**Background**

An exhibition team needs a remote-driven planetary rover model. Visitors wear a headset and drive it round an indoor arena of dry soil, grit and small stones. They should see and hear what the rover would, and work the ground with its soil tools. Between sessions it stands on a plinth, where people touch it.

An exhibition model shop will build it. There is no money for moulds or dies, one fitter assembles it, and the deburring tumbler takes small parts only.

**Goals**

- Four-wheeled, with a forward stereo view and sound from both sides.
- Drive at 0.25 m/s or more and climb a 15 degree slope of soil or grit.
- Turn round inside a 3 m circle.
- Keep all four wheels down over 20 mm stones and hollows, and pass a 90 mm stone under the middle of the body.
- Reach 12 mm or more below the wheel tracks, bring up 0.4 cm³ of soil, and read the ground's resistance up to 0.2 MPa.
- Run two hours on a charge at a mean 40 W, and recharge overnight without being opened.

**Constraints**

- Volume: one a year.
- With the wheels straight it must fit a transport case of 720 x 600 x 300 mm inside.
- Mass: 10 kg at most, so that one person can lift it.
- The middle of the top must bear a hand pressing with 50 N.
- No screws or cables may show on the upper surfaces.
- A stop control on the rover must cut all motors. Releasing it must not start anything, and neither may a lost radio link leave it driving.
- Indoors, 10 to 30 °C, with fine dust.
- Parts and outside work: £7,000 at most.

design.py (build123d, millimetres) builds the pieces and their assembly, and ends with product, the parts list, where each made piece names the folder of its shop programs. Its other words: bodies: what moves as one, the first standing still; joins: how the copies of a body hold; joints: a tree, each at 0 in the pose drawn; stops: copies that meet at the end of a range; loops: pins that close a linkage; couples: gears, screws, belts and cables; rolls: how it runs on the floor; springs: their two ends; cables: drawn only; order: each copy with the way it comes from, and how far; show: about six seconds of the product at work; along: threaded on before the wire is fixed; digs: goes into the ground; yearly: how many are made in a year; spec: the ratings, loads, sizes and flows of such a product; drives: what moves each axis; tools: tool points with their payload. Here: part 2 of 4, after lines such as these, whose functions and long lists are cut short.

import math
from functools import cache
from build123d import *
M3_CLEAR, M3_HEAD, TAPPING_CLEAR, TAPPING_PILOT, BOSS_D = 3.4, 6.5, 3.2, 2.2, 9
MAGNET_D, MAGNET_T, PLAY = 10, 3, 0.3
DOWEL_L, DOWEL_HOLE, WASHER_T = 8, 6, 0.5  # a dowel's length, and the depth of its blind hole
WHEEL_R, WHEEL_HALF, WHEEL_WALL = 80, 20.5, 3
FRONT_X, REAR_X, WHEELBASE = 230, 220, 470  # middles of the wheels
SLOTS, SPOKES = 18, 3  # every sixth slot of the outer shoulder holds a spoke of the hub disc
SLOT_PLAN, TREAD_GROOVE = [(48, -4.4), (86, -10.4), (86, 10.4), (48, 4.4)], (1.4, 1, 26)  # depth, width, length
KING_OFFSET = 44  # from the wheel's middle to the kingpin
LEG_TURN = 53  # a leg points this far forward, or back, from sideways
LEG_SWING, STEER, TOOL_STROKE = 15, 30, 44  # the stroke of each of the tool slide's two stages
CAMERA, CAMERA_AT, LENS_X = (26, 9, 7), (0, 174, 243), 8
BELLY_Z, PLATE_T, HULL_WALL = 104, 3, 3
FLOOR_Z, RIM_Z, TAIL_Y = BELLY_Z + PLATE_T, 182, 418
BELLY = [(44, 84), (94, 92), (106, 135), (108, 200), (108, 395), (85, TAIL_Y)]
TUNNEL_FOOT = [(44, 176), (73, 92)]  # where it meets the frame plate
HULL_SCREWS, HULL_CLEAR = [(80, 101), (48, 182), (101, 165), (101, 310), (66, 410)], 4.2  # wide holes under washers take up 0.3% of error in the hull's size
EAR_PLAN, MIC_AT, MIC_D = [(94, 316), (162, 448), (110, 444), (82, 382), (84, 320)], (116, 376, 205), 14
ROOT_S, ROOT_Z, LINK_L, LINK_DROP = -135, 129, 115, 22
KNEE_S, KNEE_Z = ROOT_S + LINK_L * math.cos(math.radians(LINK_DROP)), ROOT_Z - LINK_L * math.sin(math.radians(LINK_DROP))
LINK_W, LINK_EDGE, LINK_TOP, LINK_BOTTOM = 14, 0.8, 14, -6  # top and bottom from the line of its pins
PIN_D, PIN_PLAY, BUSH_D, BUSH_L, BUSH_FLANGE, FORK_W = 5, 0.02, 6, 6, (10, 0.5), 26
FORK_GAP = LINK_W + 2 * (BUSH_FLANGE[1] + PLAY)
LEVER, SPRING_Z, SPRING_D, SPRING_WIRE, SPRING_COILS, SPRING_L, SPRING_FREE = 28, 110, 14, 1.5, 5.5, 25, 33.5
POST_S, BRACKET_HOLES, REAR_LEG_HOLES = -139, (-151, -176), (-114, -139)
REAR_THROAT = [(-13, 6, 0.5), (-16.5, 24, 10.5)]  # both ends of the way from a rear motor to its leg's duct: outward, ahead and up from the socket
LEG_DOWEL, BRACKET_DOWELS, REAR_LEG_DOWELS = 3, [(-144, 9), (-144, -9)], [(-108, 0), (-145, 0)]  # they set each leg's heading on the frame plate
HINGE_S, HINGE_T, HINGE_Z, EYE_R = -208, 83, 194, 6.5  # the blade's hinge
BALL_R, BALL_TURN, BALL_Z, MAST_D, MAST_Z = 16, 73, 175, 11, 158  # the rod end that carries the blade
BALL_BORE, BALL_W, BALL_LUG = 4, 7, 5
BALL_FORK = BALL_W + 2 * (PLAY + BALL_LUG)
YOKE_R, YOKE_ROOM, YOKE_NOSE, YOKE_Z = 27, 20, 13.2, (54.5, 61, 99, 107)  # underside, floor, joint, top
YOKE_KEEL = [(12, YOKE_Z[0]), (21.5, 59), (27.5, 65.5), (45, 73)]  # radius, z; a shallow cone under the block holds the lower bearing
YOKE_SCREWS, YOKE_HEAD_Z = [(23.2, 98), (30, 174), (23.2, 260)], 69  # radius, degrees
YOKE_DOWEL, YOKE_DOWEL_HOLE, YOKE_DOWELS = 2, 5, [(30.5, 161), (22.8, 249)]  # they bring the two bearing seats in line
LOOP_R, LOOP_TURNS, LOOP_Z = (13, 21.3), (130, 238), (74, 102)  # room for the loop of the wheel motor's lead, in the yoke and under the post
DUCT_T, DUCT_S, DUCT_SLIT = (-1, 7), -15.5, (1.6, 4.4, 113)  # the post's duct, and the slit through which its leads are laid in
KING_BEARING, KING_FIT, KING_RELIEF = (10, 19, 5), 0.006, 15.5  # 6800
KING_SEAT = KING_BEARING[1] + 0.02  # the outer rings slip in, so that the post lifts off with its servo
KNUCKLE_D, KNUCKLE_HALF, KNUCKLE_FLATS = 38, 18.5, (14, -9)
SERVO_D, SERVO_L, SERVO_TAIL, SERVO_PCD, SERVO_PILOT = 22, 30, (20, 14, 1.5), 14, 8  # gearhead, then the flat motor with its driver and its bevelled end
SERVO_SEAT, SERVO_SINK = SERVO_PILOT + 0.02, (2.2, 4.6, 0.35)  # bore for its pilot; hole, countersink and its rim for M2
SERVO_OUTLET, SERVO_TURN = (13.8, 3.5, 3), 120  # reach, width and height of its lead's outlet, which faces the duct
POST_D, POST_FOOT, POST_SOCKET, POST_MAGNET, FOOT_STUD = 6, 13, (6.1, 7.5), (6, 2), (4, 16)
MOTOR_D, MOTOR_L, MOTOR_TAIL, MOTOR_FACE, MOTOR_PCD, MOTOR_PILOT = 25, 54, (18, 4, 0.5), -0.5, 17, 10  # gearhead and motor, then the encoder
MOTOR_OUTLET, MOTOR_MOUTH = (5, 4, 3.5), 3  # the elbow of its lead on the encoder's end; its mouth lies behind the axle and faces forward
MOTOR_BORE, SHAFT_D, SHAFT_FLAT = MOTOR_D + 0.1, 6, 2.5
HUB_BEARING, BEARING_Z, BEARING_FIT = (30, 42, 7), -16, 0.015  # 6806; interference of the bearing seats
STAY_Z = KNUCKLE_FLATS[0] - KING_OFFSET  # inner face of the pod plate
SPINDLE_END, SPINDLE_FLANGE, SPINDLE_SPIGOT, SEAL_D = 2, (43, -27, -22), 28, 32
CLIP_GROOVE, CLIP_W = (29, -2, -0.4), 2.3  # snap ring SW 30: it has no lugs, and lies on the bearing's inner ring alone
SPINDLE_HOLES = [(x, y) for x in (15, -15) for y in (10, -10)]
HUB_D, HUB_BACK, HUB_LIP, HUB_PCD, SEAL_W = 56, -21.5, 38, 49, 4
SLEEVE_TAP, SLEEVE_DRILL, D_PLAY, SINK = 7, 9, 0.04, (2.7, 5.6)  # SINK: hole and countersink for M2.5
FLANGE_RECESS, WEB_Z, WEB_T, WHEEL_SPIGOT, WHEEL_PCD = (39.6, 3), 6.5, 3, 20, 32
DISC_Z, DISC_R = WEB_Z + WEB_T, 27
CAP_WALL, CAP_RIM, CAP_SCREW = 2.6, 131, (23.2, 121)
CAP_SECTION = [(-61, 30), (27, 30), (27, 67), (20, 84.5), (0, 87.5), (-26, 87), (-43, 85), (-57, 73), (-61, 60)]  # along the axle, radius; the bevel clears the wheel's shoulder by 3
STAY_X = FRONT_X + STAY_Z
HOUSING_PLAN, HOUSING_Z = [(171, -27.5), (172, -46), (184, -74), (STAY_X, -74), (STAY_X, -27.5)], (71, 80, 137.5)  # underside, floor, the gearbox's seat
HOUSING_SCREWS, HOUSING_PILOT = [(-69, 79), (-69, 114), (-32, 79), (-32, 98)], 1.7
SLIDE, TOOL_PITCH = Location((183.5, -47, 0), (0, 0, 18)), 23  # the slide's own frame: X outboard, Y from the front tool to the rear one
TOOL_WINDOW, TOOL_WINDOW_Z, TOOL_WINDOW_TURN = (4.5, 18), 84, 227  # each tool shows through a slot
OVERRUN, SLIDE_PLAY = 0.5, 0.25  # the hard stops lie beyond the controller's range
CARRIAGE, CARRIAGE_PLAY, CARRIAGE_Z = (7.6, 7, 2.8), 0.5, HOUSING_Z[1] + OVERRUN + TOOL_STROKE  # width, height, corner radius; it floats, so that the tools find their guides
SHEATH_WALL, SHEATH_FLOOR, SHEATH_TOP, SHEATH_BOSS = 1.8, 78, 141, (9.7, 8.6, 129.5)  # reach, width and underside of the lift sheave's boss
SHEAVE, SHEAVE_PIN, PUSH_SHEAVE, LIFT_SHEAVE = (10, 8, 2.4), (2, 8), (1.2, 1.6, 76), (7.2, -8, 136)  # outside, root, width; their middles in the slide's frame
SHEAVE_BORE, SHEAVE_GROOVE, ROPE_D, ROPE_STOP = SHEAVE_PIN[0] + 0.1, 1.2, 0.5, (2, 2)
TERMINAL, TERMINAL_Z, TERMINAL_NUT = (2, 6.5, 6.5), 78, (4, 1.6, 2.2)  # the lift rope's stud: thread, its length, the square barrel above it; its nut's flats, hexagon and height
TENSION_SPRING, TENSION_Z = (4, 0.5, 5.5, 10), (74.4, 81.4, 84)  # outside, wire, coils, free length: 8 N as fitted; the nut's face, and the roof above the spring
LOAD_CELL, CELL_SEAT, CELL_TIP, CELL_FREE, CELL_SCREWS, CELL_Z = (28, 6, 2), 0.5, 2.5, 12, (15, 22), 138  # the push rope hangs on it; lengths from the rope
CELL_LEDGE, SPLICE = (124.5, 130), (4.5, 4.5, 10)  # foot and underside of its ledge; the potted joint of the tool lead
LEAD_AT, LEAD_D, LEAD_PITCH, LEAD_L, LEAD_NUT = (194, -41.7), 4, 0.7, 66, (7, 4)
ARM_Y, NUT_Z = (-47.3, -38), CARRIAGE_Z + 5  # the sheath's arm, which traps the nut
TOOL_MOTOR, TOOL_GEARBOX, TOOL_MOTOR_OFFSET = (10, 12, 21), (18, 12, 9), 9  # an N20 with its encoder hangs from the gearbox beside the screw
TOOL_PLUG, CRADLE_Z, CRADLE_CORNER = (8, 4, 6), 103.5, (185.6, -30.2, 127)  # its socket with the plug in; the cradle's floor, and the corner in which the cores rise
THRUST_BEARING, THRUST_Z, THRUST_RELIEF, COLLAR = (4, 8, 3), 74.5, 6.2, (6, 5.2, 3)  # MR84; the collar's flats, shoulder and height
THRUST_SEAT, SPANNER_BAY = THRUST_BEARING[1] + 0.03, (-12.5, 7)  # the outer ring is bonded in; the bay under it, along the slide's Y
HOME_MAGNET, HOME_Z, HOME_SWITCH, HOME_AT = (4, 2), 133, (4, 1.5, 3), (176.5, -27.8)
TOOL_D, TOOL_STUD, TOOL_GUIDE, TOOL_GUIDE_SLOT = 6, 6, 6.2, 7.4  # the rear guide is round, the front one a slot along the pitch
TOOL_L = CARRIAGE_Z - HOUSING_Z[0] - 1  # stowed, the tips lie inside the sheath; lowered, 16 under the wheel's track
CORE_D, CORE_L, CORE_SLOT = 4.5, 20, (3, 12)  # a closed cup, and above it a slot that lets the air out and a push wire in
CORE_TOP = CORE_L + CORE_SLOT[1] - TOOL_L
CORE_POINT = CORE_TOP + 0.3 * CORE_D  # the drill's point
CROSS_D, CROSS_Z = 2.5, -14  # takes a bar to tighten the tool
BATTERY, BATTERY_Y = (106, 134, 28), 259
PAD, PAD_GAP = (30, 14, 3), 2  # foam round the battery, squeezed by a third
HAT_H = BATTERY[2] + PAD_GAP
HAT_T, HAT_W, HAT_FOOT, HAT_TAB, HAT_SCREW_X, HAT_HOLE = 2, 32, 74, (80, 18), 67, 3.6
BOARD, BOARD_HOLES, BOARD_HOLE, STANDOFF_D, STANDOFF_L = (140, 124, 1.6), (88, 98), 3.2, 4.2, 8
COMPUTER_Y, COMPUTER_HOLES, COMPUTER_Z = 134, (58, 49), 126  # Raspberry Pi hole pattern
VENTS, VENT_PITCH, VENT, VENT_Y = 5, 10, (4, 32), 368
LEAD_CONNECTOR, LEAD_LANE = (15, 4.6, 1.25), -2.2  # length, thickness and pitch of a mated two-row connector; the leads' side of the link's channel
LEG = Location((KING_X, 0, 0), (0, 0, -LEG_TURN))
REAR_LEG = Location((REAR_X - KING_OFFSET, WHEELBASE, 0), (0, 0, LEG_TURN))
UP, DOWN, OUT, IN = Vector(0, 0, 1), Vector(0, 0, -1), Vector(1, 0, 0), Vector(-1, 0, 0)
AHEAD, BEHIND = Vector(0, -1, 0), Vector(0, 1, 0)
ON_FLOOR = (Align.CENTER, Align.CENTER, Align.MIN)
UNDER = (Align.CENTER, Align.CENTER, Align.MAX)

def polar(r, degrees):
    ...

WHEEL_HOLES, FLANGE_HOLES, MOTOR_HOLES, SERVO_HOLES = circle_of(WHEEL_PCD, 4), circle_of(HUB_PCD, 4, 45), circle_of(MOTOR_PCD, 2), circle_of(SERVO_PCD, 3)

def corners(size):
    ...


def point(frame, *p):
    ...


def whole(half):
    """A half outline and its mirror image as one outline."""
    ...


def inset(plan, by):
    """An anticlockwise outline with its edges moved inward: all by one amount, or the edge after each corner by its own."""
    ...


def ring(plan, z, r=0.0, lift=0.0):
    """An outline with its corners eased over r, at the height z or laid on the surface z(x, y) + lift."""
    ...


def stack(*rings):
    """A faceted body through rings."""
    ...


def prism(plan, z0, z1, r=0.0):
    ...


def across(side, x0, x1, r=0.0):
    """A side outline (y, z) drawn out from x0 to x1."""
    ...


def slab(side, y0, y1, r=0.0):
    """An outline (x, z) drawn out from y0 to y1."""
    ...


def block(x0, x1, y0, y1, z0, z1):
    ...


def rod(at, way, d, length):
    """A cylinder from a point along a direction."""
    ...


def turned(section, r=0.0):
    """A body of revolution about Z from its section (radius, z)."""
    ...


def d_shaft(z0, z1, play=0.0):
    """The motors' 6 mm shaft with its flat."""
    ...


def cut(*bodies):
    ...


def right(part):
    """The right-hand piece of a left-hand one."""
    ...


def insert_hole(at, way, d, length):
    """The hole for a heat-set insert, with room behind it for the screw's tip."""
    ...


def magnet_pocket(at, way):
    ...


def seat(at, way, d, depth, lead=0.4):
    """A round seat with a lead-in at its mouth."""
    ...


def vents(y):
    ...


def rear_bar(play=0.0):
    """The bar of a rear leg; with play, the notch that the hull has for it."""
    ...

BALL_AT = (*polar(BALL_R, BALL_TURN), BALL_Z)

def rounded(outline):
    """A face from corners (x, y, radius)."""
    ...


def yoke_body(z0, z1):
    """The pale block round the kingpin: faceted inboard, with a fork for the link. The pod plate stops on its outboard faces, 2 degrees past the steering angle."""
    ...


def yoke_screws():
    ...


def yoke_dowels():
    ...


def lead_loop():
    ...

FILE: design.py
@cache
def make_yoke():
    under, floor, joint, _ = YOKE_Z
    leg, knee = Rot(0, 0, -LEG_TURN), lambda t: (KNEE_S, t, KNEE_Z)
    with BuildPart() as p:
        add(yoke_body(under, joint) & turned([(0, under), *YOKE_KEEL, (YOKE_KEEL[-1][0], joint), (0, joint)]))
        # Room for the knuckle and the cable's loop, and the lower bearing's seat
        with BuildSketch(Plane.XY.offset(floor)):
            Circle(YOKE_ROOM)
        extrude(amount=joint - floor, mode=Mode.SUBTRACT)
        cut(lead_loop())
        cut(seat((0, 0, floor), DOWN, KING_SEAT, KING_BEARING[2]), rod((0, 0, floor), DOWN, KING_RELIEF, 10))
        # Fork for the link, with seats for the pin's head and clip
        cut(leg * block(-50, -10, -FORK_GAP / 2, FORK_GAP / 2, 75, 110), leg * rod(knee(-FORK_W), BEHIND, PIN_D, 2 * FORK_W))
        cut(leg * rod(knee(-FORK_W / 2), AHEAD, PIVOT_PIN[2] + 2 * PLAY, 20), leg * block(-50, KNEE_S + 4.2, FORK_W / 2, 30, 60, KNEE_Z + 4.2))
        # Dowels and screws into the steering post
        cut(*(rod((*at, joint), DOWN, YOKE_DOWEL, YOKE_DOWEL_HOLE) for at in yoke_dowels()))
        with Locations(*((*at, YOKE_HEAD_Z) for at in yoke_screws())):
            Cylinder(SINK[0] / 2, 50, align=ON_FLOOR, mode=Mode.SUBTRACT)
            Cylinder(2.45, 20, align=UNDER, mode=Mode.SUBTRACT)
    return p.part


def make_yoke_right():
    return right(make_yoke())


@cache
def make_steering_post():
    """Closes the yoke, holds the steering servo and carries the rod end."""
    _, _, joint, top = YOKE_Z
    leg, shoulder, wall_top = Rot(0, 0, -LEG_TURN), joint + KING_BEARING[2], CAP_RIM - 2
    mast = leg * Pos(*BALL_AT[:2])
    corbel = [mast * Rot(0, 0, BALL_TURN) * Pos(x, 0, z) * Wire.make_circle(r) for x, z, r in ((-4.5, 132, 1.4), (0, MAST_Z - 11, MAST_D / 2))]
    with BuildPart() as p:
        add(yoke_body(joint, top))
        add(rod((0, 0, top), UP, 2 * YOKE_NOSE - 0.1, MAST_Z - top) - Rot(0, 0, 5) * slab([(-15, 127), (8, MAST_Z), (8, 170), (-15, 170)], -20, 20))
        # The pale rib behind the tool housing
        with BuildSketch(Plane.XY.offset(top)):
            Polygon(polar(19, 227), polar(20.6, 250), polar(12, 258), polar(12, 227), align=None)
        extrude(amount=wall_top - top)
        # Mast for the rod end
        add([mast * rod((0, 0, MAST_Z), DOWN, MAST_D, 11), stack(*corbel)])
        cut(mast * insert_hole((0, 0, MAST_Z), DOWN, 4, 8))
        # Duct for two leads, open toward the link, and room for the wheel lead's loop and the tool lead's arch
        add(leg * prism([(-18, -5), (-8, -8), (-6, 10.5), (-17.5, 9)], top, wall_top, 2))
        cut(leg * block(DUCT_S, -8, *DUCT_T, top + 0.5, MAST_Z), leg * block(-20, DUCT_S, *DUCT_SLIT, wall_top))
        cut(leg * slab([(-24, joint), (-17, joint), (-11.5, top - 2), (-11.5, DUCT_SLIT[2]), (-24, DUCT_SLIT[2])], *DUCT_T))
        cut(leg * block(-50, -21, -FORK_GAP / 2, FORK_GAP / 2, joint, top + 1), leg * block(-22, -16, -FORK_GAP / 2, 0, joint, LOOP_Z[1]), lead_loop())
        cut(slab([(-15, 144), (8, 144), (15, MAST_Z), (-15, MAST_Z)], -20, -5))
        # Seats of the servo and the upper bearing, servo screws, inserts and dowels
        cut(rod((0, 0, top), UP, SERVO_D + 2 * PLAY, 60), rod((0, 0, joint), UP, SERVO_SEAT, 10))
        cut(seat((0, 0, joint), UP, KING_SEAT, KING_BEARING[2]), rod((0, 0, shoulder), UP, KING_RELIEF, 0.4))
        a, b, rim = SERVO_SINK[0] / 2, SERVO_SINK[1] / 2, SERVO_SINK[2]
        cut(*(Pos(*at, shoulder) * turned([(0, 0), (b, 0), (b, rim), (a, rim + b - a), (a, 4), (0, 4)]) for at in SERVO_HOLES))
        cut(*(insert_hole((*at, joint), UP, 2.5, 5) for at in yoke_screws()), *(rod((*at, joint), UP, YOKE_DOWEL, YOKE_DOWEL_HOLE) for at in yoke_dowels()))
    return p.part


def make_steering_post_right():
    return right(make_steering_post())


def knuckle_section():
    r, t, h = KNUCKLE_D / 2, (KING_BEARING[0] + KING_FIT) / 2, KNUCKLE_HALF
    end = h + 0.5 + KING_BEARING[2] - 0.2
    upper = [(r, h - 0.5), (r - 0.5, h), (6.2, h), (6.2, h + 0.5), (t, h + 0.5), (t, end - 0.4), (t - 0.4, end), (0, end)]
    return [*((a, -z) for a, z in upper[::-1]), *upper]


def make_knuckle():
    # Z is the kingpin and X the axle
    outer, inner = KNUCKLE_FLATS
    with BuildPart() as p:
        with BuildSketch(Plane.XZ):
            Polygon(*knuckle_section(), align=None)
        revolve(axis=Axis.Z)
        with Locations(((outer + inner) / 2, 0, 0)):
            Box(outer - inner, 60, 60, mode=Mode.INTERSECT)
        with BuildSketch(Plane.YZ):
            Circle(MOTOR_BORE / 2)
            with Locations(*((y, z) for z, y in SPINDLE_HOLES)):
                Circle(M3_CLEAR / 2)
        extrude(amount=KNUCKLE_D, both=True, mode=Mode.SUBTRACT)
        cut(d_shaft(0, 30, D_PLAY))
    return p.part


def stay_outline(front):
    """Corners (y, z from the axle, radius) of the plate behind the spindle."""
    y, z = CAP_SCREW[0] + 5.5, CAP_SCREW[1] + 5.5 - WHEEL_R
    ahead = [(-22, z, 3), (-28, 66, 3), (-44, 66, 3), (-61, 49, 3), (-74, 40, 3), (-74, -8, 3), (-34, -8, 3)] if front else [(-y, z, 4), (-y, 30, 4)]
    return [(-20, -22, 6), (20, -22, 6), (y, 30, 4), (y, z, 4), *ahead]


def stay_holes():
    """y, z and diameter of the cut holes."""
    return [(0, 0, SPINDLE_SPIGOT + 0.2), *((y, z, M3_CLEAR) for z, y in SPINDLE_HOLES)]


def pod_plate_drills():
    return [(y, z - WHEEL_R, 2.5) for y, z in HOUSING_SCREWS]


def stay_taps():
    return [(side * CAP_SCREW[0], CAP_SCREW[1] - WHEEL_R) for side in (1, -1)]


def stay(front):
    with BuildPart() as p:
        with BuildSketch():
            add(rounded(stay_outline(front)))
            for y, z, d in [*stay_holes(), *((*at, 3) for at in stay_taps()), *(pod_plate_drills() if front else [])]:
                with Locations((y, z)):
                    Circle(d / 2, mode=Mode.SUBTRACT)
        extrude(amount=PLATE_T)
    return p.part


def make_pod_plate():
    return stay(True)


def make_cap_stay():
    return stay(False)


def cap_dome(wall, rise):
    section = [(r + rise * (r > 70), u) for u, r in inset(CAP_SECTION, wall)]
    section[:2] = [(CAP_SECTION[0][1] - 8 - wall, u) for _, u in section[:2]]
    return Plane.YZ * turned(section, [0, 0, 0, 3, 8, 8, 7, 6, 6])


def cap(edge, lip, rise):
    """A dome over the wheel, about its axle; edge is its lower edge beside the wheel (y, z over the axle)."""
    y, z, rim = CAP_SCREW[0], CAP_SCREW[1] - WHEEL_R, CAP_RIM - WHEEL_R
    with BuildPart() as p:
        add(cap_dome(0, rise))
        add(stack(ring(lip, rim, 8), ring(lip, rim + 4, 8), ring(inset(lip, 9), rim + 12, 8)))
        cut(cap_dome(CAP_WALL, rise))
        cut(across([(-100, -100), (100, -100), *edge], -40, 40) - slab([(-45, -101), (-26, -101), (-26, 100), (-45, 100)], -101, 101), block(-70, -26, -100, 100, -100, rim))
        for side in (1, -1):  # legs that are screwed to the plate
            add(Pos(0, side * y, 0) * slab([(STAY_Z - 5, z - 5), (STAY_Z, z - 5), (STAY_Z, 98), (STAY_Z - 12, 98), (STAY_Z - 5, z + 14)], -3.7, 3.7) & cap_dome(CAP_WALL / 2, rise))
            cut(rod((STAY_Z, side * y, z), IN, M3_CLEAR, 6))
    return p.part


@cache
def make_front_cap():
    lip = [(-61.5, -44), (-46, -72), (-10, -75), (16, -65), (16, 40), (-8, 68), (-44, 67), (-61.5, 44)]
    slot = [polar(BALL_R + r, BALL_TURN - LEG_TURN + a * way) for r, way in ((4.5, 1), (-4.5, -1)) for a in (-STEER - 16, -STEER / 2, STEER / 2, STEER + 16)]
    with BuildPart() as p:
        add(cap([(100, 54), (58, 54), (40, 38), (-5, 27), (-46, 33), (-64, 49), (-100, 50)], lip, 0))
        cut(Pos(-KING_OFFSET, 0, 0) * prism(slot, 70, 100, 3))  # the rod end passes here
    return p.part


def make_front_cap_right():
    return right(make_front_cap())


@cache
def make_rear_cap():
    return cap([(100, 44), (60, 43), (-22, 29), (-45, 52), (-100, 58)], [(-61.5, -44), (-44, -67), (-25, -68), (-25, 68), (-44, 67), (-61.5, 44)], 7)


def make_rear_cap_right():
    return right(make_rear_cap())


@cache
def make_rear_leg():
    # A rigid hollow leg with the socket for the hub drive
    outer, inner = KNUCKLE_FLATS
    socket = Pos(REAR_X - KING_OFFSET, WHEELBASE, WHEEL_R)
    with BuildPart() as p:
        add(rear_bar())
        add(socket * (turned([(0, -22), (20, -22), (25, -17), (25, 17), (20, 22), (0, 22)]) & block(-30, outer, -30, 30, -30, 30)))
        # Room for the motor, and the spindle's screws
        cut(socket * seat((outer, 0, 0), IN, MOTOR_D + 2 * PLAY, 33))
        cut(*(socket * rod((x, y, z), IN, d, 30) for z, y in SPINDLE_HOLES for x, d in ((outer, M3_CLEAR), (inner, 6))))
        # A throat from the motor's elbow to the cable duct, wide enough for the lead's plug; the duct, inserts and dowels
        cut(socket * stack(*(Plane.XZ * ring([(x + dx, z + dz) for dx, dz in ((-5, -4.5), (5, -4.5), (5, 4.5), (-5, 4.5))], ahead, 1.5) for x, ahead, z in REAR_THROAT)))
        cut(REAR_LEG * slab([(-8, 78), (-8, 88), (-104, 126.5), (-150, 120), (-150, 116), (-104, 117)], -4, 4), REAR_LEG * block(-150, -132, -4, 4, 118, 130))
        cut(*(REAR_LEG * insert_hole((s, 0, FLOOR_Z), UP, 4, 6) for s in REAR_LEG_HOLES), *(REAR_LEG * rod((*at, FLOOR_Z), UP, LEG_DOWEL, DOWEL_HOLE) for at in REAR_LEG_DOWELS))
    return p.part


def make_rear_leg_right():
    return right(make_rear_leg())


# Wheels and hub drives


def wheel_section(depth):
    """The wheel's face from the web over the tread to the inner lip (radius, z), depth under the surface."""
    w, r = WHEEL_HALF - depth, WHEEL_R - depth
    shoulder = [(60, w - 0.3), (69 - 0.2 * depth, w - 1), (r - 3.2 + 0.25 * depth, 15.5 - 0.6 * depth), (r - 0.6, 8)]
    return [(DISC_R + 1 + 0.2 * depth, DISC_Z - min(depth, WEB_T)), (38 + 0.3 * depth, 13 - depth), (50 + 0.2 * depth, w - 2.8), *shoulder, (r, 0), *((a, -z) for a, z in shoulder[::-1]), (44, 1.5 - w)]


def spoke_plan(play):
    return [(20, -11 - play), (30, -7 - play), (40, -3 - play), (85, -3 - play), (85, 3 + play), (40, 3 + play), (30, 7 + play), (20, 11 + play)]


def make_wheel():
    outer, inner, bore = wheel_section(0), wheel_section(WHEEL_WALL), WHEEL_SPIGOT / 2 + PLAY
    side = Rot(0, 0, 180) * turned([(DISC_R, DISC_Z + 0.5), (69, DISC_Z + 0.5), (86, 20), (86, 30), (DISC_R, 30)])  # the slots end square to the shoulder
    slot, spoke = side & prism(SLOT_PLAN, 0, 31, 2), side & prism(spoke_plan(0.3), 0, 31)
    with BuildPart() as p:
        with BuildSketch(Plane.XZ):
            with BuildLine():
                Spline(*outer)
                Line(outer[-1], inner[-1])
                Spline(*inner)
                Polyline(inner[0], (bore + 0.4, WEB_Z), (bore, WEB_Z + 0.4), (bore, DISC_Z), outer[0])
            make_face()
        revolve(axis=Axis.Z)
        turns = [Rot(0, 0, 360 * k / SLOTS) for k in range(SLOTS)]
        cut(*(turn * (slot if k % (SLOTS // SPOKES) else spoke) for k, turn in enumerate(turns)), *(turn * Rot(180, 0, 0) * slot for turn in turns))
        depth, width, length = TREAD_GROOVE
        with PolarLocations(WHEEL_R, SLOTS, 180 / SLOTS):
            Box(2 * depth, width, length, mode=Mode.SUBTRACT)
        with Locations(*((*at, DISC_Z) for at in WHEEL_HOLES)):
            Hole(M3_CLEAR / 2, 2 * WEB_T)
    return p.part


def make_hub_disc():
    face = [(r, z - 0.2) for r, z in wheel_section(0)[1:5]]
    with BuildPart() as p:
        add(turned([(0, DISC_Z), (DISC_R - 0.3, DISC_Z), (DISC_R - 0.3, DISC_Z + 3.2), (22, DISC_Z + 3.2), (21, DISC_Z + 4.4), (0, DISC_Z + 4.4)]))
        spoke = turned([(24, DISC_Z + 0.8), (37, DISC_Z + 0.8), *((r, z - 2.2) for r, z in face), *face[::-1], (24, DISC_Z + 2.4)]) & prism(spoke_plan(0), 0, 30)
        add([Rot(0, 0, 360 * k / SPOKES) * spoke for k in range(SPOKES)])
        # The magnet's pocket, and a ring groove that clears the wheel's screws in all three positions of the spokes
        cut(magnet_pocket((0, 0, DISC_Z), UP), rod((0, 0, DISC_Z), UP, WHEEL_PCD + M3_HEAD, 2) - rod((0, 0, DISC_Z), UP, WHEEL_PCD - M3_HEAD, 2))
    return p.part


def spindle_outside():
    """The spindle's outside from its nose to its spigot (radius, z), without the circlip's groove."""
    seat, seal, (d, back, front), spigot = (HUB_BEARING[0] + BEARING_FIT) / 2, SEAL_D / 2, SPINDLE_FLANGE, SPINDLE_SPIGOT / 2
    return [(seat - 0.5, SPINDLE_END), (seat, SPINDLE_END - 0.5), (seat, BEARING_Z), (seal - 0.3, BEARING_Z), (seal, BEARING_Z - 0.6), (seal, front), (d / 2 - 0.3, front), (d / 2, front - 0.3),
            (d / 2, back), (spigot, back), (spigot, back - 2.2), (spigot - 0.3, back - 2.5)]


def spindle_bore():
    back = spindle_outside()[-1][1]
    return [(MOTOR_BORE / 2 + 0.4, back), (MOTOR_BORE / 2, back + 0.4), (MOTOR_BORE / 2, MOTOR_FACE), (MOTOR_PILOT / 2 + 0.1, MOTOR_FACE)]


def make_spindle():
    d, z0, z1 = CLIP_GROOVE
    with BuildPart() as p:
        with BuildSketch(Plane.XZ):
            Polygon(*spindle_outside(), *spindle_bore(), (spindle_bore()[-1][0], SPINDLE_END), align=None)
            with Locations((d / 2, z0)):
                Rectangle(2, z1 - z0, align=Align.MIN, mode=Mode.SUBTRACT)
        revolve(axis=Axis.Z)
        with Locations(*((*at, SPINDLE_END) for at in MOTOR_HOLES)):
            CounterSinkHole(SINK[0] / 2, SINK[1] / 2, 4, 90)
        with Locations(*((*at, SPINDLE_FLANGE[2]) for at in SPINDLE_HOLES)):
            Hole(1.5, 6)
    return p.part


def sleeve_bores():
    """The bearings' bore from the outer end, and the seal's from the inner end (radius, z)."""
    r, lip = (HUB_BEARING[1] - BEARING_FIT) / 2, HUB_LIP / 2
    return [(r + 0.4, 0), (r, -0.4), (r, BEARING_Z), (lip, BEARING_Z)], [(r + 0.4, HUB_BACK), (r, HUB_BACK + 0.4), (r, HUB_BACK + SEAL_W), (lip, HUB_BACK + SEAL_W)]


def sleeve_outside():
    r = HUB_D / 2
    return [(r - 0.3, 0), (r, -0.3), (r, HUB_BACK + 0.5), (r - 0.5, HUB_BACK)]


def make_hub_sleeve():
    bearing, seal = sleeve_bores()
    with BuildPart() as p:
        with BuildSketch(Plane.XZ):
            Polygon(*bearing, *seal[::-1], *sleeve_outside()[::-1], align=None)
        revolve(axis=Axis.Z)
        with Locations(*FLANGE_HOLES):
            Hole(1.25, SLEEVE_TAP)
            Hole(2.05 / 2, SLEEVE_DRILL)
    return p.part


def flange_profiles():
    """The drive flange's inner side from the pilot outward, its recess, and its outer side from the spigot outward (radius, z)."""
    pilot, r, spigot, back = HUB_BEARING[1] / 2 - 0.02, HUB_D / 2, WHEEL_SPIGOT / 2, BEARING_Z + 2 * HUB_BEARING[2]
    return ([(pilot - 0.3, back), (pilot, back + 0.3), (pilot, 0), (r - 0.3, 0), (r, 0.3)], [(FLANGE_RECESS[0] / 2, z) for z in (back, FLANGE_RECESS[1])],
            [(spigot - 0.4, DISC_Z), (spigot, DISC_Z - 0.4), (spigot, WEB_Z), (r - 0.2, WEB_Z), (r, WEB_Z - 0.2)])


def make_drive_flange():
    inner, recess, outer = flange_profiles()
    with BuildPart() as p:
        with BuildSketch(Plane.XZ):
            Polygon(*inner, *outer[::-1], (0, DISC_Z), (0, FLANGE_RECESS[1]), *recess[::-1], align=None)
        revolve(axis=Axis.Z)
        with Locations((0, 0, WEB_Z)):
            with Locations(*FLANGE_HOLES):
                CounterSinkHole(SINK[0] / 2, SINK[1] / 2, 8, 90)
            with Locations(*WHEEL_HOLES):
                Hole(1.5, 4)
        cut(d_shaft(0, 12, D_PLAY))
    return p.part


# Tool slide


TOOLS_AT = [tuple(point(SLIDE, 0, side * TOOL_PITCH / 2, 0))[:2] for side in (1, -1)]
TOOL_MOTOR_AT = (LEAD_AT[0], LEAD_AT[1] + TOOL_MOTOR_OFFSET)
CARRIAGE_END, CARRIAGE_TOP = TOOL_PITCH / 2 + CARRIAGE[0] / 2, CARRIAGE_Z + CARRIAGE[1]
# Strands of the ropes in the slide's frame: the one that ends in the carriage, then the one that ends on the housing
ROPE_R = (SHEAVE[1] + ROPE_D) / 2
PUSH_STRANDS, LIFT_STRANDS = [(PUSH_SHEAVE[0], PUSH_SHEAVE[1] + r) for r in (-ROPE_R, ROPE_R)], [(LIFT_SHEAVE[0] + r, LIFT_SHEAVE[1]) for r in (-ROPE_R, ROPE_R)]
CELL, TENSIONER = Pos(point(SLIDE, *PUSH_STRANDS[1], CELL_Z)), Pos(point(SLIDE, *LIFT_STRANDS[1], 0))
LEDGE_HALF = LOAD_CELL[1] / 2 + 0.5
SPLICE_AT = (CELL.position.X + LEDGE_HALF + SPLICE[0] / 2, HOUSING_PLAN[0][1] + PLAY + SPLICE[1] / 2, HOUSING_Z[2] - SPLICE[2])


def under_cap(gap):
    """All that lies so far inside the front cap."""
    return Pos(FRONT_X, 0, WHEEL_R) * cap_dome(CAP_WALL + gap, 0)


def slide_section(grow, z0, z1):
    """The carriage's section round both tools, grown on every side."""
    x, y, r = CARRIAGE[0] / 2 + grow, CARRIAGE_END + grow, CARRIAGE[2] + grow
    return SLIDE * Pos(0, 0, z0) * Solid.extrude(rounded([(x, y, r), (-x, y, r), (-x, -y, r), (x, -y, r)]), (0, 0, z1 - z0))

def outboard(x0, x1, y, width, z0, z1):
    """A block or slot across the slide."""
    return SLIDE * block(x0, x1, y - width / 2, y + width / 2, z0, z1)


def sheath_outside(play, z0, z1):
    """The sheath's tube; with play, its way in the housing."""
    return slide_section(CARRIAGE_PLAY + SHEATH_WALL + play, z0, z1)


def sheath_arm(play, x1, z0, z1):
    return block(SLIDE.position.X, x1, ARM_Y[0] - play, ARM_Y[1] + play, z0, z1)


def lead_notch(half, z0, z1):
    """Open toward the pod plate, from where the motor and its screw come."""
    return block(LEAD_AT[0] - half, STAY_X, LEAD_AT[1] - half, LEAD_AT[1] + half, z0, z1)


def tool_windows():
    w, h = TOOL_WINDOW
    slot = Solid.extrude(rounded([(*at, w / 2 - 0.05) for at in ((h / 2, w / 2), (-h / 2, w / 2), (-h / 2, -w / 2), (h / 2, -w / 2))]), (0, 0, 25))
    return [Plane((*at, TOOL_WINDOW_Z), x_dir=UP, z_dir=polar(1, TOOL_WINDOW_TURN)) * slot for at in TOOLS_AT]


@cache
def make_tool_housing():
    under, floor, seat_z = HOUSING_Z
    (x, y), top, rear, (_, spring_top, roof) = TOOL_MOTOR_AT, CAP_RIM - 0.5, HOUSING_PLAN[0][1], TENSION_Z
    (cell_x, cell_y, _), (foot, ledge), bore, barrel = CELL.position, CELL_LEDGE, TENSION_SPRING[0] + 1.2, TERMINAL[0] / 2 + 0.15
    free, end = cell_y + CELL_FREE, cell_y + LOAD_CELL[0] - CELL_TIP
    with BuildPart() as p:
        add(prism(HOUSING_PLAN, under, top, [2, 10, 6, 0, 0]))
        chamfer(p.faces().sort_by(Axis.Z)[0].edges().filter_by(lambda e: e.center().X < STAY_X - 1), 1.2)
        cut(*tool_windows())
        # Tower for the motor and the home switch
        add(prism([(173.5, rear), (173.5, rear - 4), (183, ARM_Y[1]), (STAY_X, ARM_Y[1]), (STAY_X, rear)], top, seat_z) & under_cap(0.5))
        cut(Pos(*HOME_AT, HOME_Z - HOME_SWITCH[2] / 2 - PLAY) * block(-HOME_SWITCH[0] / 2 - PLAY, HOME_SWITCH[0] / 2 + PLAY, 0, 3, 0, 10))
        # Ledge for the load cell
        add(across([(free, foot), (rear, foot), (rear + ledge - foot, ledge), (end, ledge), (end, CELL_Z), (free, CELL_Z)], cell_x - LEDGE_HALF, cell_x + LEDGE_HALF))
        cut(*(CELL * rod((0, at, 0), DOWN, HOUSING_PILOT, 5.5) for at in CELL_SCREWS))
        # Ways of the sheath, its arm and its lift sheave
        cut(sheath_outside(SLIDE_PLAY, under, CELL_Z), sheath_arm(SLIDE_PLAY, STAY_X, floor, seat_z))
        cut(SLIDE * block(0, 20, LIFT_SHEAVE[1] - SHEATH_BOSS[1] / 2 - SLIDE_PLAY, 0, roof, seat_z))
        # The motor's cradle, which the pod plate closes, with room for its plug and for the turn of its cores
        cut(rod((x, y, CRADLE_Z), UP, TOOL_MOTOR[1] + 2 * 0.2, seat_z - CRADLE_Z), block(x, STAY_X, ARM_Y[1], rear, CRADLE_Z, seat_z))
        cut(block(CRADLE_CORNER[0], x, CRADLE_CORNER[1], rear + 3, CRADLE_Z, CRADLE_CORNER[2]))
        # Seat of the screw's thrust bearing, over an open bay in which box spanners reach the collar and the tensioner's nut
        cut(SLIDE * block(0, 20, *SPANNER_BAY, under, THRUST_Z), seat((*LEAD_AT, THRUST_Z), UP, THRUST_SEAT, THRUST_BEARING[2]))
        cut(rod((*LEAD_AT, under), UP, THRUST_RELIEF, floor - under), lead_notch(LEAD_D / 2 + 0.1, under, floor))
        # The tensioner's pocket, with a square hole that keeps its stud from turning, and the screws from the pod plate
        cut(*(TENSIONER * hole for hole in (rod((0, 0, under), UP, bore, spring_top - under), block(0, bore, -bore / 2, bore / 2, under, spring_top), block(-barrel, barrel, -barrel, barrel, spring_top, roof))))
        cut(*(rod((STAY_X, *at), IN, HOUSING_PILOT, 7.5) for at in HOUSING_SCREWS))
    return p.part


def make_tool_housing_right():
    return right(make_tool_housing())


def guide_slot():
    """The front tool's guide, on the sheath's underside."""
    return SLIDE * Pos(0, -TOOL_PITCH / 2, HOUSING_Z[0]) * SlotOverall(TOOL_GUIDE_SLOT, TOOL_GUIDE, 90, mode=Mode.PRIVATE).face()


@cache
def make_sheath():
    # The slide's first stage: a flat tube whose foot guides the tools and takes their side load. Grit leaves its floor by the windows and the sheave's slot
    under, _, seat_z = HOUSING_Z
    (nut, nut_h), (boss, boss_w, boss_z), (pin, pin_l) = LEAD_NUT, SHEATH_BOSS, SHEAVE_PIN
    (px, py, pz), (lx, ly, lz), reach, half = PUSH_SHEAVE, LIFT_SHEAVE, SHEAVE[0] / 2 + PLAY, SHEAVE[2] / 2 + PLAY
    guide = guide_slot()
    with BuildPart() as p:
        add([sheath_outside(0, under, SHEATH_TOP), outboard(0, boss, ly, boss_w, boss_z, SHEATH_TOP), sheath_arm(0, STAY_X - 0.4, CARRIAGE_Z, seat_z - OVERRUN)])
        add(under_cap(1), mode=Mode.INTERSECT)
        cut(slide_section(CARRIAGE_PLAY, SHEATH_FLOOR, SHEATH_TOP), *(window - block(0, STAY_X, -100, 0, under, SHEATH_FLOOR) for window in tool_windows()))
        add(SLIDE * rod((-CARRIAGE[0] / 2 - CARRIAGE_PLAY, py, pz), OUT, pin + 4.4, CARRIAGE[0] + 2 * CARRIAGE_PLAY))  # a saddle over the push sheave's pin
        cut(rod((*TOOLS_AT[0], under), UP, TOOL_GUIDE, SHEATH_FLOOR - under), Solid.extrude(guide, UP * (SHEATH_FLOOR - under)))
        # Room for the gearbox and the load cell, and the nut's trap
        cut(block(0, STAY_X, LEAD_AT[1] - 4.5, 0, seat_z - OVERRUN, SHEATH_TOP))
        cut(lead_notch(nut / 2 + PLAY, NUT_Z, NUT_Z + nut_h + PLAY), lead_notch(LEAD_D / 2 + PLAY, CARRIAGE_Z, seat_z))
        # Slots of the sheaves, too close for a rope to slip past, and holes for their pins, which are bonded in from their ends
        cut(outboard(px - half, px + half, py, 2 * reach, under, pz + reach), outboard(lx - reach, lx + reach, ly, 2 * half, boss_z, SHEATH_TOP))
        cut(SLIDE * rod((px - pin_l / 2, py, pz), OUT, pin + 0.2, 2 * pin_l), SLIDE * rod((lx, ly - boss_w / 2, lz), BEHIND, pin + 0.2, boss_w))
    return p.part


def make_sheath_right():
    return right(make_sheath())


@cache
def make_carriage():
    # The second stage, which carries both tools. The ropes are laid in from the side, and pull between the tools on crimped stops
    (d, t), (stop, stop_l), slit, side = HOME_MAGNET, ROPE_STOP, ROPE_D + 0.4, CARRIAGE[0]
    (px, py), (_, passing), (lx, ly) = *PUSH_STRANDS, LIFT_STRANDS[0]
    with BuildPart() as p:
        add(slide_section(0, CARRIAGE_Z, HOME_Z + d / 2 + 1.3) & under_cap(1))
        cut(SLIDE * block(-side, side, -2 * CARRIAGE_END, TOOL_PITCH / 2 - 3, CARRIAGE_TOP, SHEATH_TOP))
        # The push rope's end, the way of its other strand, and room for its sheave
        cut(outboard(px - slit / 2, side, py, slit, CARRIAGE_Z, CARRIAGE_TOP), SLIDE * rod((px, py, CARRIAGE_TOP), DOWN, stop + 0.4, stop_l))
        cut(outboard(px - slit, side, passing, 2 * slit, CARRIAGE_Z, CARRIAGE_TOP), SLIDE * block(px - SHEAVE[2] / 2 - CARRIAGE_PLAY - PLAY, side, py, passing, CARRIAGE_Z, CARRIAGE_Z + 1.5))
        # The lift rope's end
        cut(outboard(lx - slit / 2, side, ly, slit, CARRIAGE_Z, CARRIAGE_TOP), outboard(lx - stop / 2 - 0.2, side, ly, stop + 0.4, CARRIAGE_Z, CARRIAGE_Z + stop_l))
        cut(*(insert_hole((*at, CARRIAGE_Z), UP, 3, 6) for at in TOOLS_AT), SLIDE * rod((0, CARRIAGE_END, HOME_Z), AHEAD, d + PLAY, t + 0.2))
    return p.part


def make_carriage_right():
    return right(make_carriage())


def make_sheave():
    outside, root, width = SHEAVE
    with BuildPart() as p:
        Cylinder(outside / 2, width)
        Hole(SHEAVE_BORE / 2)
        with BuildSketch(Plane.XZ):
            with Locations((root / 2, 0)):
                Rectangle(outside, SHEAVE_GROOVE, align=(Align.MIN, Align.CENTER))
        revolve(axis=Axis.Z, mode=Mode.SUBTRACT)
    return p.part


def collar_outside():
    """From its shoulder, which bears on the inner ring alone at z = 0, out past the corners of its hexagon (radius, z)."""
    flats, shoulder, _ = COLLAR
    return [(shoulder / 2, 0), (shoulder / 2, -0.4), (0.6 * flats, -0.4)]


def make_thrust_collar():
    # Screwed onto the lead screw's end with a 6 mm box spanner, it keeps the tools' push out of the gearbox
    flats, _, height = COLLAR
    with BuildPart() as p:
        with BuildSketch():
            RegularPolygon(flats / 2, 6, major_radius=False)
        extrude(amount=-height)
        with BuildSketch(Plane.XZ):
            Polygon(*collar_outside(), (collar_outside()[-1][0], 0), align=None)
        revolve(axis=Axis.Z, mode=Mode.SUBTRACT)
        Hole(LEAD_D / 2)
    return p.part


def make_tension_spring():
    # Keeps both ropes taut
    return coil(*TENSION_SPRING[:2], TENSION_Z[1] - TENSION_Z[0])


def stud(d, length, relief):
    """A threaded end on a shoulder at z = 0, from its tip down (radius, z), with a relief at the thread's root."""
    root = d / 2 - 0.12 * d
    return [(root, length), (d / 2, length - 0.12 * d), (d / 2, relief), (root, relief), (root, 0)]


def tool_stud():
    return stud(3, TOOL_STUD, 1)


def probe_tip():
    return [(1, -TOOL_L), (TOOL_D / 2, 3.5 - TOOL_L)]


def corer_tip():
    return [(CORE_D / 2 + 0.2, -TOOL_L), (TOOL_D / 2, 2 - TOOL_L)]


def make_probe():
    # A blunt cone, two in the left pod
    with BuildPart() as p:
        with BuildSketch(Plane.XZ):
            Polygon((0, TOOL_STUD), *tool_stud(), (TOOL_D / 2, 0), *probe_tip()[::-1], (0, -TOOL_L), align=None)
        revolve(axis=Axis.Z)
        with Locations(Plane.YZ * Pos(0, CROSS_Z)):
            Hole(CROSS_D / 2)
    return p.part


def make_corer():
    # A coring tube with a bevelled rim, two in the right pod
    with BuildPart() as p:
        with BuildSketch(Plane.XZ):
            Polygon((0, TOOL_STUD), *tool_stud(), (TOOL_D / 2, 0), *corer_tip()[::-1], (CORE_D / 2, -TOOL_L), (CORE_D / 2, CORE_TOP), (0, CORE_POINT), align=None)
        revolve(axis=Axis.Z)
        with BuildSketch(Plane.YZ):
            with Locations((0, CORE_TOP - CORE_SLOT[1] / 2)):
                SlotOverall(CORE_SLOT[1], CORE_SLOT[0], 90)
        extrude(amount=TOOL_D, mode=Mode.SUBTRACT)
        with Locations(Plane.YZ * Pos(0, CROSS_Z)):
            Hole(CROSS_D / 2)
    return p.part


# Frame, pins and springs

PIVOT_PIN, BALL_PIN = (PIN_D, FORK_W, 7), (BALL_BORE, BALL_FORK, 6)  # shank, grip and head
E_CLIP = (3.2, 7, 0.6)  # DIN 6799: groove, outside, thickness


def pin_groove(grip):
    return E_CLIP[0], -grip - 0.55 - E_CLIP[2], -grip - 0.5


def pin_outside(d, grip, head):
    """A pin from its tip to its head, which stands on z = 0 (radius, z)."""
    r, end = (d - PIN_PLAY) / 2, -grip - 2.5
    return [(r - 0.4, end), (r, end + 0.4), (r, 0), (head / 2, 0), (head / 2, 1.2)]


def headed_pin(size):
    outside, (d, z0, z1) = pin_outside(*size), pin_groove(size[1])
    with BuildPart() as p:
        with BuildSketch(Plane.XZ):
            Polygon((0, outside[0][1]), *outside, (0, outside[-1][1]), align=None)
            with Locations((d / 2, z0)):
                Rectangle(2, z1 - z0, align=Align.MIN, mode=Mode.SUBTRACT)
        revolve(axis=Axis.Z)
    return p.part


def make_pivot_pin():
    return headed_pin(PIVOT_PIN)


def make_ball_pin():
    return headed_pin(BALL_PIN)


POST_TOP, POST_L = PLATE_T + POST_SOCKET[1] - POST_MAGNET[1], BELLY_Z - POST_FOOT
FOOT_TAP, FOOT_DRILL = FOOT_STUD[1] + 1.5, FOOT_STUD[1] + 4.5


def post_tip():
    return [(POST_D / 2 - 0.7, POST_TOP), (POST_D / 2, POST_TOP - 0.7)]


def post_foot():
    return [(POST_D / 2 - 0.4, -POST_L), (POST_D / 2, 0.4 - POST_L)]


def make_support_post():
    """A prop for display. It sticks to a magnet in its socket and is pulled out for driving; its foot screws out 10 to stand on a level floor."""
    with BuildPart() as p:
        with BuildSketch(Plane.XZ):
            Polygon((0, POST_TOP), *post_tip(), *post_foot()[::-1], (0, -POST_L), align=None)
        revolve(axis=Axis.Z)
        cut(rod((0, 0, -POST_L), UP, FOOT_STUD[0], FOOT_TAP), rod((0, 0, -POST_L), UP, FOOT_STUD[0] - 0.7, FOOT_DRILL - 1))
    return p.part


def coil(d, wire, length):
    with BuildPart() as p:
        with BuildSketch():
            Circle(d / 2)
            Circle(d / 2 - wire, mode=Mode.SUBTRACT)
        extrude(amount=length)
    return p.part


def make_leg_spring():
    return coil(SPRING_D, SPRING_WIRE, SPRING_L)


def plan_of(frame, s, t):
    return point(frame, s, t, 0).X, point(frame, s, t, 0).Y


LEG_HOLES, POST_AT = [*(plan_of(LEG, s, 0) for s in BRACKET_HOLES), *(plan_of(REAR_LEG, s, 0) for s in REAR_LEG_HOLES)], plan_of(LEG, POST_S, 0)


def plate_outline():
    """The belly's outline with an ear under each leg."""
    half = [*TUNNEL_FOOT, plan_of(LEG, -131, -11), plan_of(LEG, -131, 13), *BELLY[2:4], (BELLY[3][0], 362),
            plan_of(REAR_LEG, -104, -11), plan_of(REAR_LEG, -104, 11), (104, 399), BELLY[5]]
    return [(x, y, 3) for x, y in whole(half)]


def bulkhead_ys():
    return [BATTERY_Y + side * BOARD_HOLES[1] / 2 for side in (-1, 1)]


def plate_holes():
    """x, y and diameter of the cut holes."""
    left = [*((*at, HULL_CLEAR) for at in HULL_SCREWS), *((*at, 4.5) for at in LEG_HOLES)]
    return [*left, *((-x, y, d) for x, y, d in left), (*POST_AT, 6.6)]


def plate_dowels():
    left = [*(plan_of(LEG, *at) for at in BRACKET_DOWELS), *(plan_of(REAR_LEG, *at) for at in REAR_LEG_DOWELS)]
    return [*left, *((-x, y) for x, y in left)]


def plate_taps():
    return [(side * HAT_SCREW_X, y) for y in bulkhead_ys() for side in (1, -1)]


def make_frame_plate():
    # The belly, which carries legs, battery and hull
    with BuildPart() as p:
        with BuildSketch():
            add(rounded(plate_outline()))
            for x, y, d in [*plate_holes(), *((*at, 3) for at in plate_taps()), *((*at, LEG_DOWEL) for at in plate_dowels())]:
                with Locations((x, y)):
                    Circle(d / 2, mode=Mode.SUBTRACT)
            with Locations(*vents(VENT_Y)):
                SlotOverall(VENT[1], VENT[0], 90, mode=Mode.SUBTRACT)
        extrude(amount=PLATE_T)
    return p.part


HAT_X, HAT_END = BATTERY[0] / 2 + PAD_GAP, (BOARD_HOLES[1] - BATTERY[1]) / 2 - PAD_GAP  # inner faces of its sides and of its end tab


def make_bulkhead():
    # A bridge over one end of the battery that carries the main board
    t, h, x, y = HAT_T, HAT_H, HAT_X, HAT_END
    half = [(x + t, h + t, 2 * t), (x + t, t, t), (HAT_FOOT, t, 0), (HAT_FOOT, 0, 0), (x, 0, 2 * t), (x, h, t)]
    with BuildPart() as p:
        with BuildSketch(Plane.XZ.offset(-HAT_W / 2)):
            add(rounded([*half, *((-a, z, r) for a, z, r in half[::-1])]))
        extrude(amount=HAT_W / 2 - y - t)
        with BuildSketch(Plane.YZ):
            add(rounded([(y + 3 * t, h, 0), (y + 3 * t, h + t, 0), (y - t, h + t, 2 * t), (y - t, h - HAT_TAB[1], 0), (y, h - HAT_TAB[1], 0), (y, h, t)]))
        extrude(amount=HAT_TAB[0] / 2, both=True)
        with Locations((0, 0, h + t)):
            with GridLocations(BOARD_HOLES[0], 1, 2, 1):
                Hole(STANDOFF_D / 2)
            with GridLocations(2 * HAT_SCREW_X, 1, 2, 1):
                Hole(HAT_HOLE / 2)
    return p.part


def make_main_board():
    # The bare board
    with BuildPart() as p:
        with BuildSketch():
            Rectangle(*BOARD[:2])
            with Locations(*corners(BOARD_HOLES)):
                Circle(BOARD_HOLE / 2, mode=Mode.SUBTRACT)
        extrude(amount=BOARD[2])
    return p.part


# Bought parts


def lathe(section):
    with BuildPart() as p:
        with BuildSketch(Plane.XZ):
            Polygon(*section, align=None)
        revolve(axis=Axis.Z)
    return p.part


def tube(bore, outside, z0, z1, edge=0.0):
    a, b = bore / 2, outside / 2
    return lathe([(a, z0), (b - edge, z0), (b, z0 + edge), (b, z1 - edge), (b - edge, z1), (a, z1)] if edge else [(a, z0), (b, z0), (b, z1), (a, z1)])


@cache
def make_screw(kind, d, length):
    r = d / 2
    head = {"ISO4762": [(r, 0), (0.92 * d, 0), (0.92 * d, 0.9 * d), (0.83 * d, d)], "ISO7380": [(r, 0), (0.95 * d, 0), (0.95 * d, 0.1 * d), (0.75 * d, 0.38 * d), (0.4 * d, 0.55 * d)],
            "ISO10642": [(r, -0.62 * d), (1.12 * d, 0)], "TAPPING": [(r, 0), (0.95 * d, 0), (0.95 * d, 0.48 * d), (0.62 * d, 0.83 * d)]}[kind]
    tip = [(0.1 * d, -length), (r, 0.8 * d - length)] if kind == "TAPPING" else [(0.38 * d, -length), (r, 0.12 * d - length)]
    with BuildPart() as p:
        add(lathe([(0, -length), *tip, *head, (0, head[-1][1])]))
        with BuildSketch(Plane.XY.offset(head[-1][1])):
            RegularPolygon(0.36 * d, 6)
        extrude(amount=-0.35 * d, mode=Mode.SUBTRACT)
    return p.part


def make_nut(d, flats, height):
    with BuildPart() as p:
        with BuildSketch():
            RegularPolygon(flats / 2, 6, major_radius=False)
            Circle(d / 2, mode=Mode.SUBTRACT)
        extrude(amount=height)
    return p.part


def make_insert(d, length):
    return tube(d, d + 1, -length, 0)


def make_standoff(d, length):
    return tube(d, STANDOFF_D, 0, length)


def make_dowel(d, length):
    return tube(0, d, 0, length, 0.1 * d)


def make_magnet(d, thickness):
    return tube(0, d, 0, thickness, 0.15)


def make_washer():
    return tube(3.2, 7, 0, WASHER_T)


def make_rubber_foot():
    return lathe([(0, 0), (4, 0), (3.35, -3), (0, -3)])


def make_levelling_foot():
    r, length = FOOT_STUD[0] / 2, FOOT_STUD[1]
    return lathe([(0, -3), (3.35, -3), (4, 0), (r, 0), (r, length - 0.5), (r - 0.5, length), (0, length)])


def make_inner_ring(bore, outside, width):
    a, b = bore / 2, bore / 2 + 0.16 * (outside - bore)
    return lathe([(a, 0.3), (a + 0.3, 0), (b, 0), (b, width), (a + 0.3, width), (a, width - 0.3)])


def make_outer_ring(bore, outside, width):
    """With its balls and seals."""
    a, b, c = bore / 2 + 0.16 * (outside - bore) + 0.05, outside / 2 - 0.16 * (outside - bore), outside / 2
    return lathe([(a, 0.3), (b, 0.3), (b, 0), (c - 0.3, 0), (c, 0.3), (c, width - 0.3), (c - 0.3, width), (b, width), (b, width - 0.3), (a, width - 0.3)])


def make_hub_seal():
    a, b = SEAL_D / 2, HUB_BEARING[1] / 2
    return lathe([(a - 0.15, 0.6), (a + 0.6, 0), (a + 2.2, 2.6), (b - 1.2, 2.6), (b - 1.2, 0), (b, 0), (b, SEAL_W - 0.4), (b - 0.4, SEAL_W), (a + 1.6, SEAL_W)])


def make_circlip():
    with BuildPart() as p:
        add(tube(CLIP_GROOVE[0], CLIP_GROOVE[0] + 2 * CLIP_W, 0, 1.5))
        cut(block(0, 20, -1.2, 1.2, 0, 2))
    return p.part


def make_e_clip():
    with BuildPart() as p:
        add(tube(*E_CLIP[:2], 0, E_CLIP[2]))
        cut(block(-4, 0, -1.35, 1.35, 0, 1))
    return p.part


def make_bush():
    a, b, (d, t) = PIN_D / 2 + 0.02, BUSH_D / 2, BUSH_FLANGE
    return lathe([(a, t - BUSH_L), (b - 0.2, t - BUSH_L), (b, t + 0.5 - BUSH_L), (b, 0), (d / 2, 0), (d / 2, t), (a, t)])


def gearmotor(d, length, tail, pilot, pilot_l, holes, thread, outlet):
    """A round case behind z = 0, and a narrower tail with the moulded outlet of its fixed lead."""
    r, tail_r, end, edge = d / 2, tail[0] / 2, -length - tail[1], tail[2]
    with BuildPart() as p:
        add(lathe([(0, end), (tail_r - edge, end), (tail_r, end + edge), (tail_r, -length), (r - 0.3, -length), (r - 0.3, -0.55 * length), (r, -0.55 * length), (r, -0.4), (r - 0.4, 0),
                   (pilot / 2, 0), (pilot / 2, pilot_l), (SHAFT_D / 2 + 0.03, pilot_l), (SHAFT_D / 2 + 0.03, -8), (0, -8)]))
        add(outlet)
        cut(*(rod((*at, 0), DOWN, thread, 5) for at in holes))
    return p.part


def output_shaft(flat_from, length):
    with BuildPart() as p:
        add([rod((0, 0, -7.9), UP, SHAFT_D, flat_from + 7.9), d_shaft(flat_from, length)])
    return p.part


def make_wheel_motor():
    (width, length, height), end = MOTOR_OUTLET, -MOTOR_L - MOTOR_TAIL[1]
    return gearmotor(MOTOR_D, MOTOR_L, MOTOR_TAIL, MOTOR_PILOT, 2, MOTOR_HOLES, 2.5, block(-width / 2, width / 2, -MOTOR_MOUTH - length, -MOTOR_MOUTH, end - height, end))


def make_wheel_shaft():
    return output_shaft(2.8, DISC_Z - MOTOR_FACE - 0.5)


def make_steering_servo():
    reach, width, height = SERVO_OUTLET
    return gearmotor(SERVO_D, SERVO_L, SERVO_TAIL, SERVO_PILOT, 1.5, SERVO_HOLES, 2, block(0, reach, -width / 2, width / 2, -SERVO_L - height, -SERVO_L))


def make_steering_shaft():
    return output_shaft(2.5, 12)


def make_tool_motor():
    """The gearbox stands on z = 0 over the screw; X runs from the screw to the motor."""
    (w, d, h), (length, width, height), x, (plug_w, plug_t, plug_l) = TOOL_MOTOR, TOOL_GEARBOX, TOOL_MOTOR_OFFSET, TOOL_PLUG
    with BuildPart() as p:
        add(block(x + w / 2 - length, x + w / 2, -width / 2, width / 2, 0, height))
        add(rod((x, 0, 0), DOWN, d, h) & block(x - w / 2, x + w / 2, -d, d, -h, 0))  # motor and encoder
        with Locations((x, 0, -h)):  # their keyed socket, with its plug in
            Box(plug_t, plug_w, plug_l / 2, align=UNDER)
            Box(plug_t - 1, plug_w - 1, plug_l, align=UNDER)
        cut(rod((0, 0, 0), UP, LEAD_D + 0.06, 6))
    return p.part


def make_lead_screw():
    with BuildPart() as p:
        add(tube(0, LEAD_D, -LEAD_L, 5.9, 0.3))
        with Locations((0, 0, -LEAD_L)):  # a screwdriver holds it here, through the collar's spanner
            Box(LEAD_D, 0.6, 1, align=ON_FLOOR, mode=Mode.SUBTRACT)
    return p.part


def make_lead_nut():
    with BuildPart() as p:
        Box(LEAD_NUT[0], *LEAD_NUT, align=ON_FLOOR)
        Hole(LEAD_D / 2 + 0.03)
    return p.part


def make_home_switch():
    with BuildPart() as p:
        Box(*HOME_SWITCH, align=(Align.CENTER, Align.MIN, Align.CENTER))
    return p.part


def make_load_cell():
    """A flat beam along Y; the rope is laid into the slit at its tip, and its stop rests on top."""
    length, width, thickness = LOAD_CELL
    with BuildPart() as p:
        with BuildSketch():
            with Locations((0, length / 2 - CELL_TIP)):
                RectangleRounded(width, length, 1)
            with Locations((0, -CELL_TIP)):
                SlotCenterToCenter(2 * CELL_TIP, ROPE_D + 0.2, 90, mode=Mode.SUBTRACT)
            with Locations(*((0, at) for at in CELL_SCREWS)):
                Circle(1.2, mode=Mode.SUBTRACT)
        extrude(amount=thickness)
        with Locations((0, 0, thickness)):
            Cylinder(ROPE_STOP[0] / 2 + 0.1, CELL_SEAT, align=UNDER, mode=Mode.SUBTRACT)
    return p.part


def make_rope_stop():
    return tube(ROPE_D, ROPE_STOP[0], 0, ROPE_STOP[1])


def make_rope_terminal():
    d, thread, barrel = TERMINAL
    with BuildPart() as p:
        Box(d, d, barrel, align=ON_FLOOR)
        Cylinder(d / 2, thread, align=UNDER)
        with Locations((0, 0, barrel)):
            Hole(ROPE_D / 2, barrel - 1)
    return p.part


def make_lock_nut():
    d, (flats, hexagon, height) = TERMINAL[0], TERMINAL_NUT
    with BuildPart() as p:
        add([make_nut(d, flats, hexagon), lathe([(d / 2, hexagon), (0.475 * flats, hexagon), (0.4 * flats, height), (d / 2, height)])])
    return p.part


def make_lead_splice():
    with BuildPart() as p:
        Box(*SPLICE, align=ON_FLOOR)
        fillet(p.edges().filter_by(Axis.Z), 0.8)
    return p.part


def make_lead_connector(poles):
    """A latched socket with its keyed plug in, along X."""
    length, thickness, pitch = LEAD_CONNECTOR
    width = poles / 2 * pitch + 2
    with BuildPart() as p:
        with Locations((-length / 4, 0, 0)):
            Box(length / 2, width, thickness)
        Box(length, width - 1, thickness - 1)
    return p.part


ROD_END_L = 25


def make_rod_end():
    with BuildPart() as p:
        Cylinder(6.5, 5, rotation=(90, 0, 0))
        add(lathe([(0, -ROD_END_L), (1.5, -ROD_END_L), (2, 0.5 - ROD_END_L), (2, -5), (0, -5)]))
        Sphere(4.53, rotation=(90, 0, 0), mode=Mode.SUBTRACT)
    return p.part


def make_rod_end_ball():
    with BuildPart() as p:
        Sphere(4.5, rotation=(90, 0, 0))
        Box(10, BALL_W, 10, mode=Mode.INTERSECT)
        Cylinder(BALL_BORE / 2, 10, rotation=(90, 0, 0), mode=Mode.SUBTRACT)
    return p.part


def make_battery():
    with BuildPart() as p:
        Box(*BATTERY, align=ON_FLOOR)
        fillet(p.edges(), 3)
    return p.part


def make_battery_pad():
    with BuildPart() as p:
        Box(*PAD, align=UNDER)
    return p.part


def make_computer():
    with BuildPart() as p:
        with BuildSketch():
            RectangleRounded(65, 56, 3)
            with Locations(*corners(COMPUTER_HOLES)):
                Circle(1.35, mode=Mode.SUBTRACT)
        extrude(amount=1.4)
        add([block(-25, 25, 22, 27, 1.4, 10), block(18, 34, -4, 9, 1.4, 8.4), block(-12, 2, -4, 10, 1.4, 3.5), block(-8, 7, -28, -17, 1.4, 7.5)])  # header, USB, processor, HDMI
    return p.part


def make_camera():
    with BuildPart() as p:
        Box(*CAMERA, align=(Align.CENTER, Align.MIN, Align.MIN))
        cut(*(rod((x, 0, CAMERA[2] / 2), (0, 1, 0), 3, 0.5) for x in (LENS_X, -LENS_X)))
    return p.part


CONNECTOR_ENDS = (-14, 30)


def make_camera_connector():
    """A panel socket with its plug on."""
    low, high = CONNECTOR_ENDS
    return lathe([(0, low), (3, low), (3, -9), (4, -9), (4, 0), (5.5, 0), (5.5, 2.5), (4.8, 2.5), (4.8, 22), (2.8, high), (0, high)])


def make_microphone():
    return tube(0, MIC_D, -3, 0, 0.3)


def make_stop_button():
    return lathe([(0, -28), (7, -28), (7, -12), (8, -12), (8, 0), (10, 0), (10, 2), (5, 2), (5, 6), (12, 6), (12, 11), (9, 14), (0, 14)])


def make_main_switch():
    with BuildPart() as p:
        Box(19, 12.7, 11, align=UNDER)
        Box(21, 15, 2, align=ON_FLOOR)
        add([slab([(-8, 2), (8, 2), (8, 5), (0, 3)], -5, 5), block(-3.9, 3.9, -2.4, 2.4, -17, -11)])
    return p.part


def make_charging_socket():
    return lathe([(0, -13), (3.25, -13), (3.25, -8), (4, -8), (4, 0), (5, 0), (5, 2), (2.9, 2), (2.9, -6), (1, -6), (1, 1), (0, 1)])


# Places


def flip(v):
    return Vector(-Vector(v).X, Vector(v).Y, Vector(v).Z)


def aim(at, way, x=None):
    """A place whose Z points along way."""
    return Plane(Vector(at), x_dir=x, z_dir=way).location


def sides(*places):
    """Places on the left, then their images on the right, for pieces that are symmetric about their own XZ plane."""
    planes = [Plane(p) for p in places]
    return [*places, *(aim(flip(p.origin), flip(p.z_dir), flip(p.x_dir)) for p in planes)]


def each(frames, *places):
    return [frame * place for frame in frames for place in places]


def pin_at(s, t, z):
    """A pivot pin's head, on the outer face of its fork."""
    return LEG * aim((s, t - FORK_W / 2, z), (0, -1, 0), DOWN)


def clip_on(size):
    return Pos(0, 0, pin_groove(size[1])[2] - E_CLIP[2])


def bushes_at(s, t, z):
    return [LEG * aim((s, t + side * LINK_W / 2, z), (0, side, 0)) for side in (-1, 1)]


PIVOTS = [(ROOT_S, 0, ROOT_Z), (KNEE_S, 0, KNEE_Z), (HINGE_S, HINGE_T, HINGE_Z)]
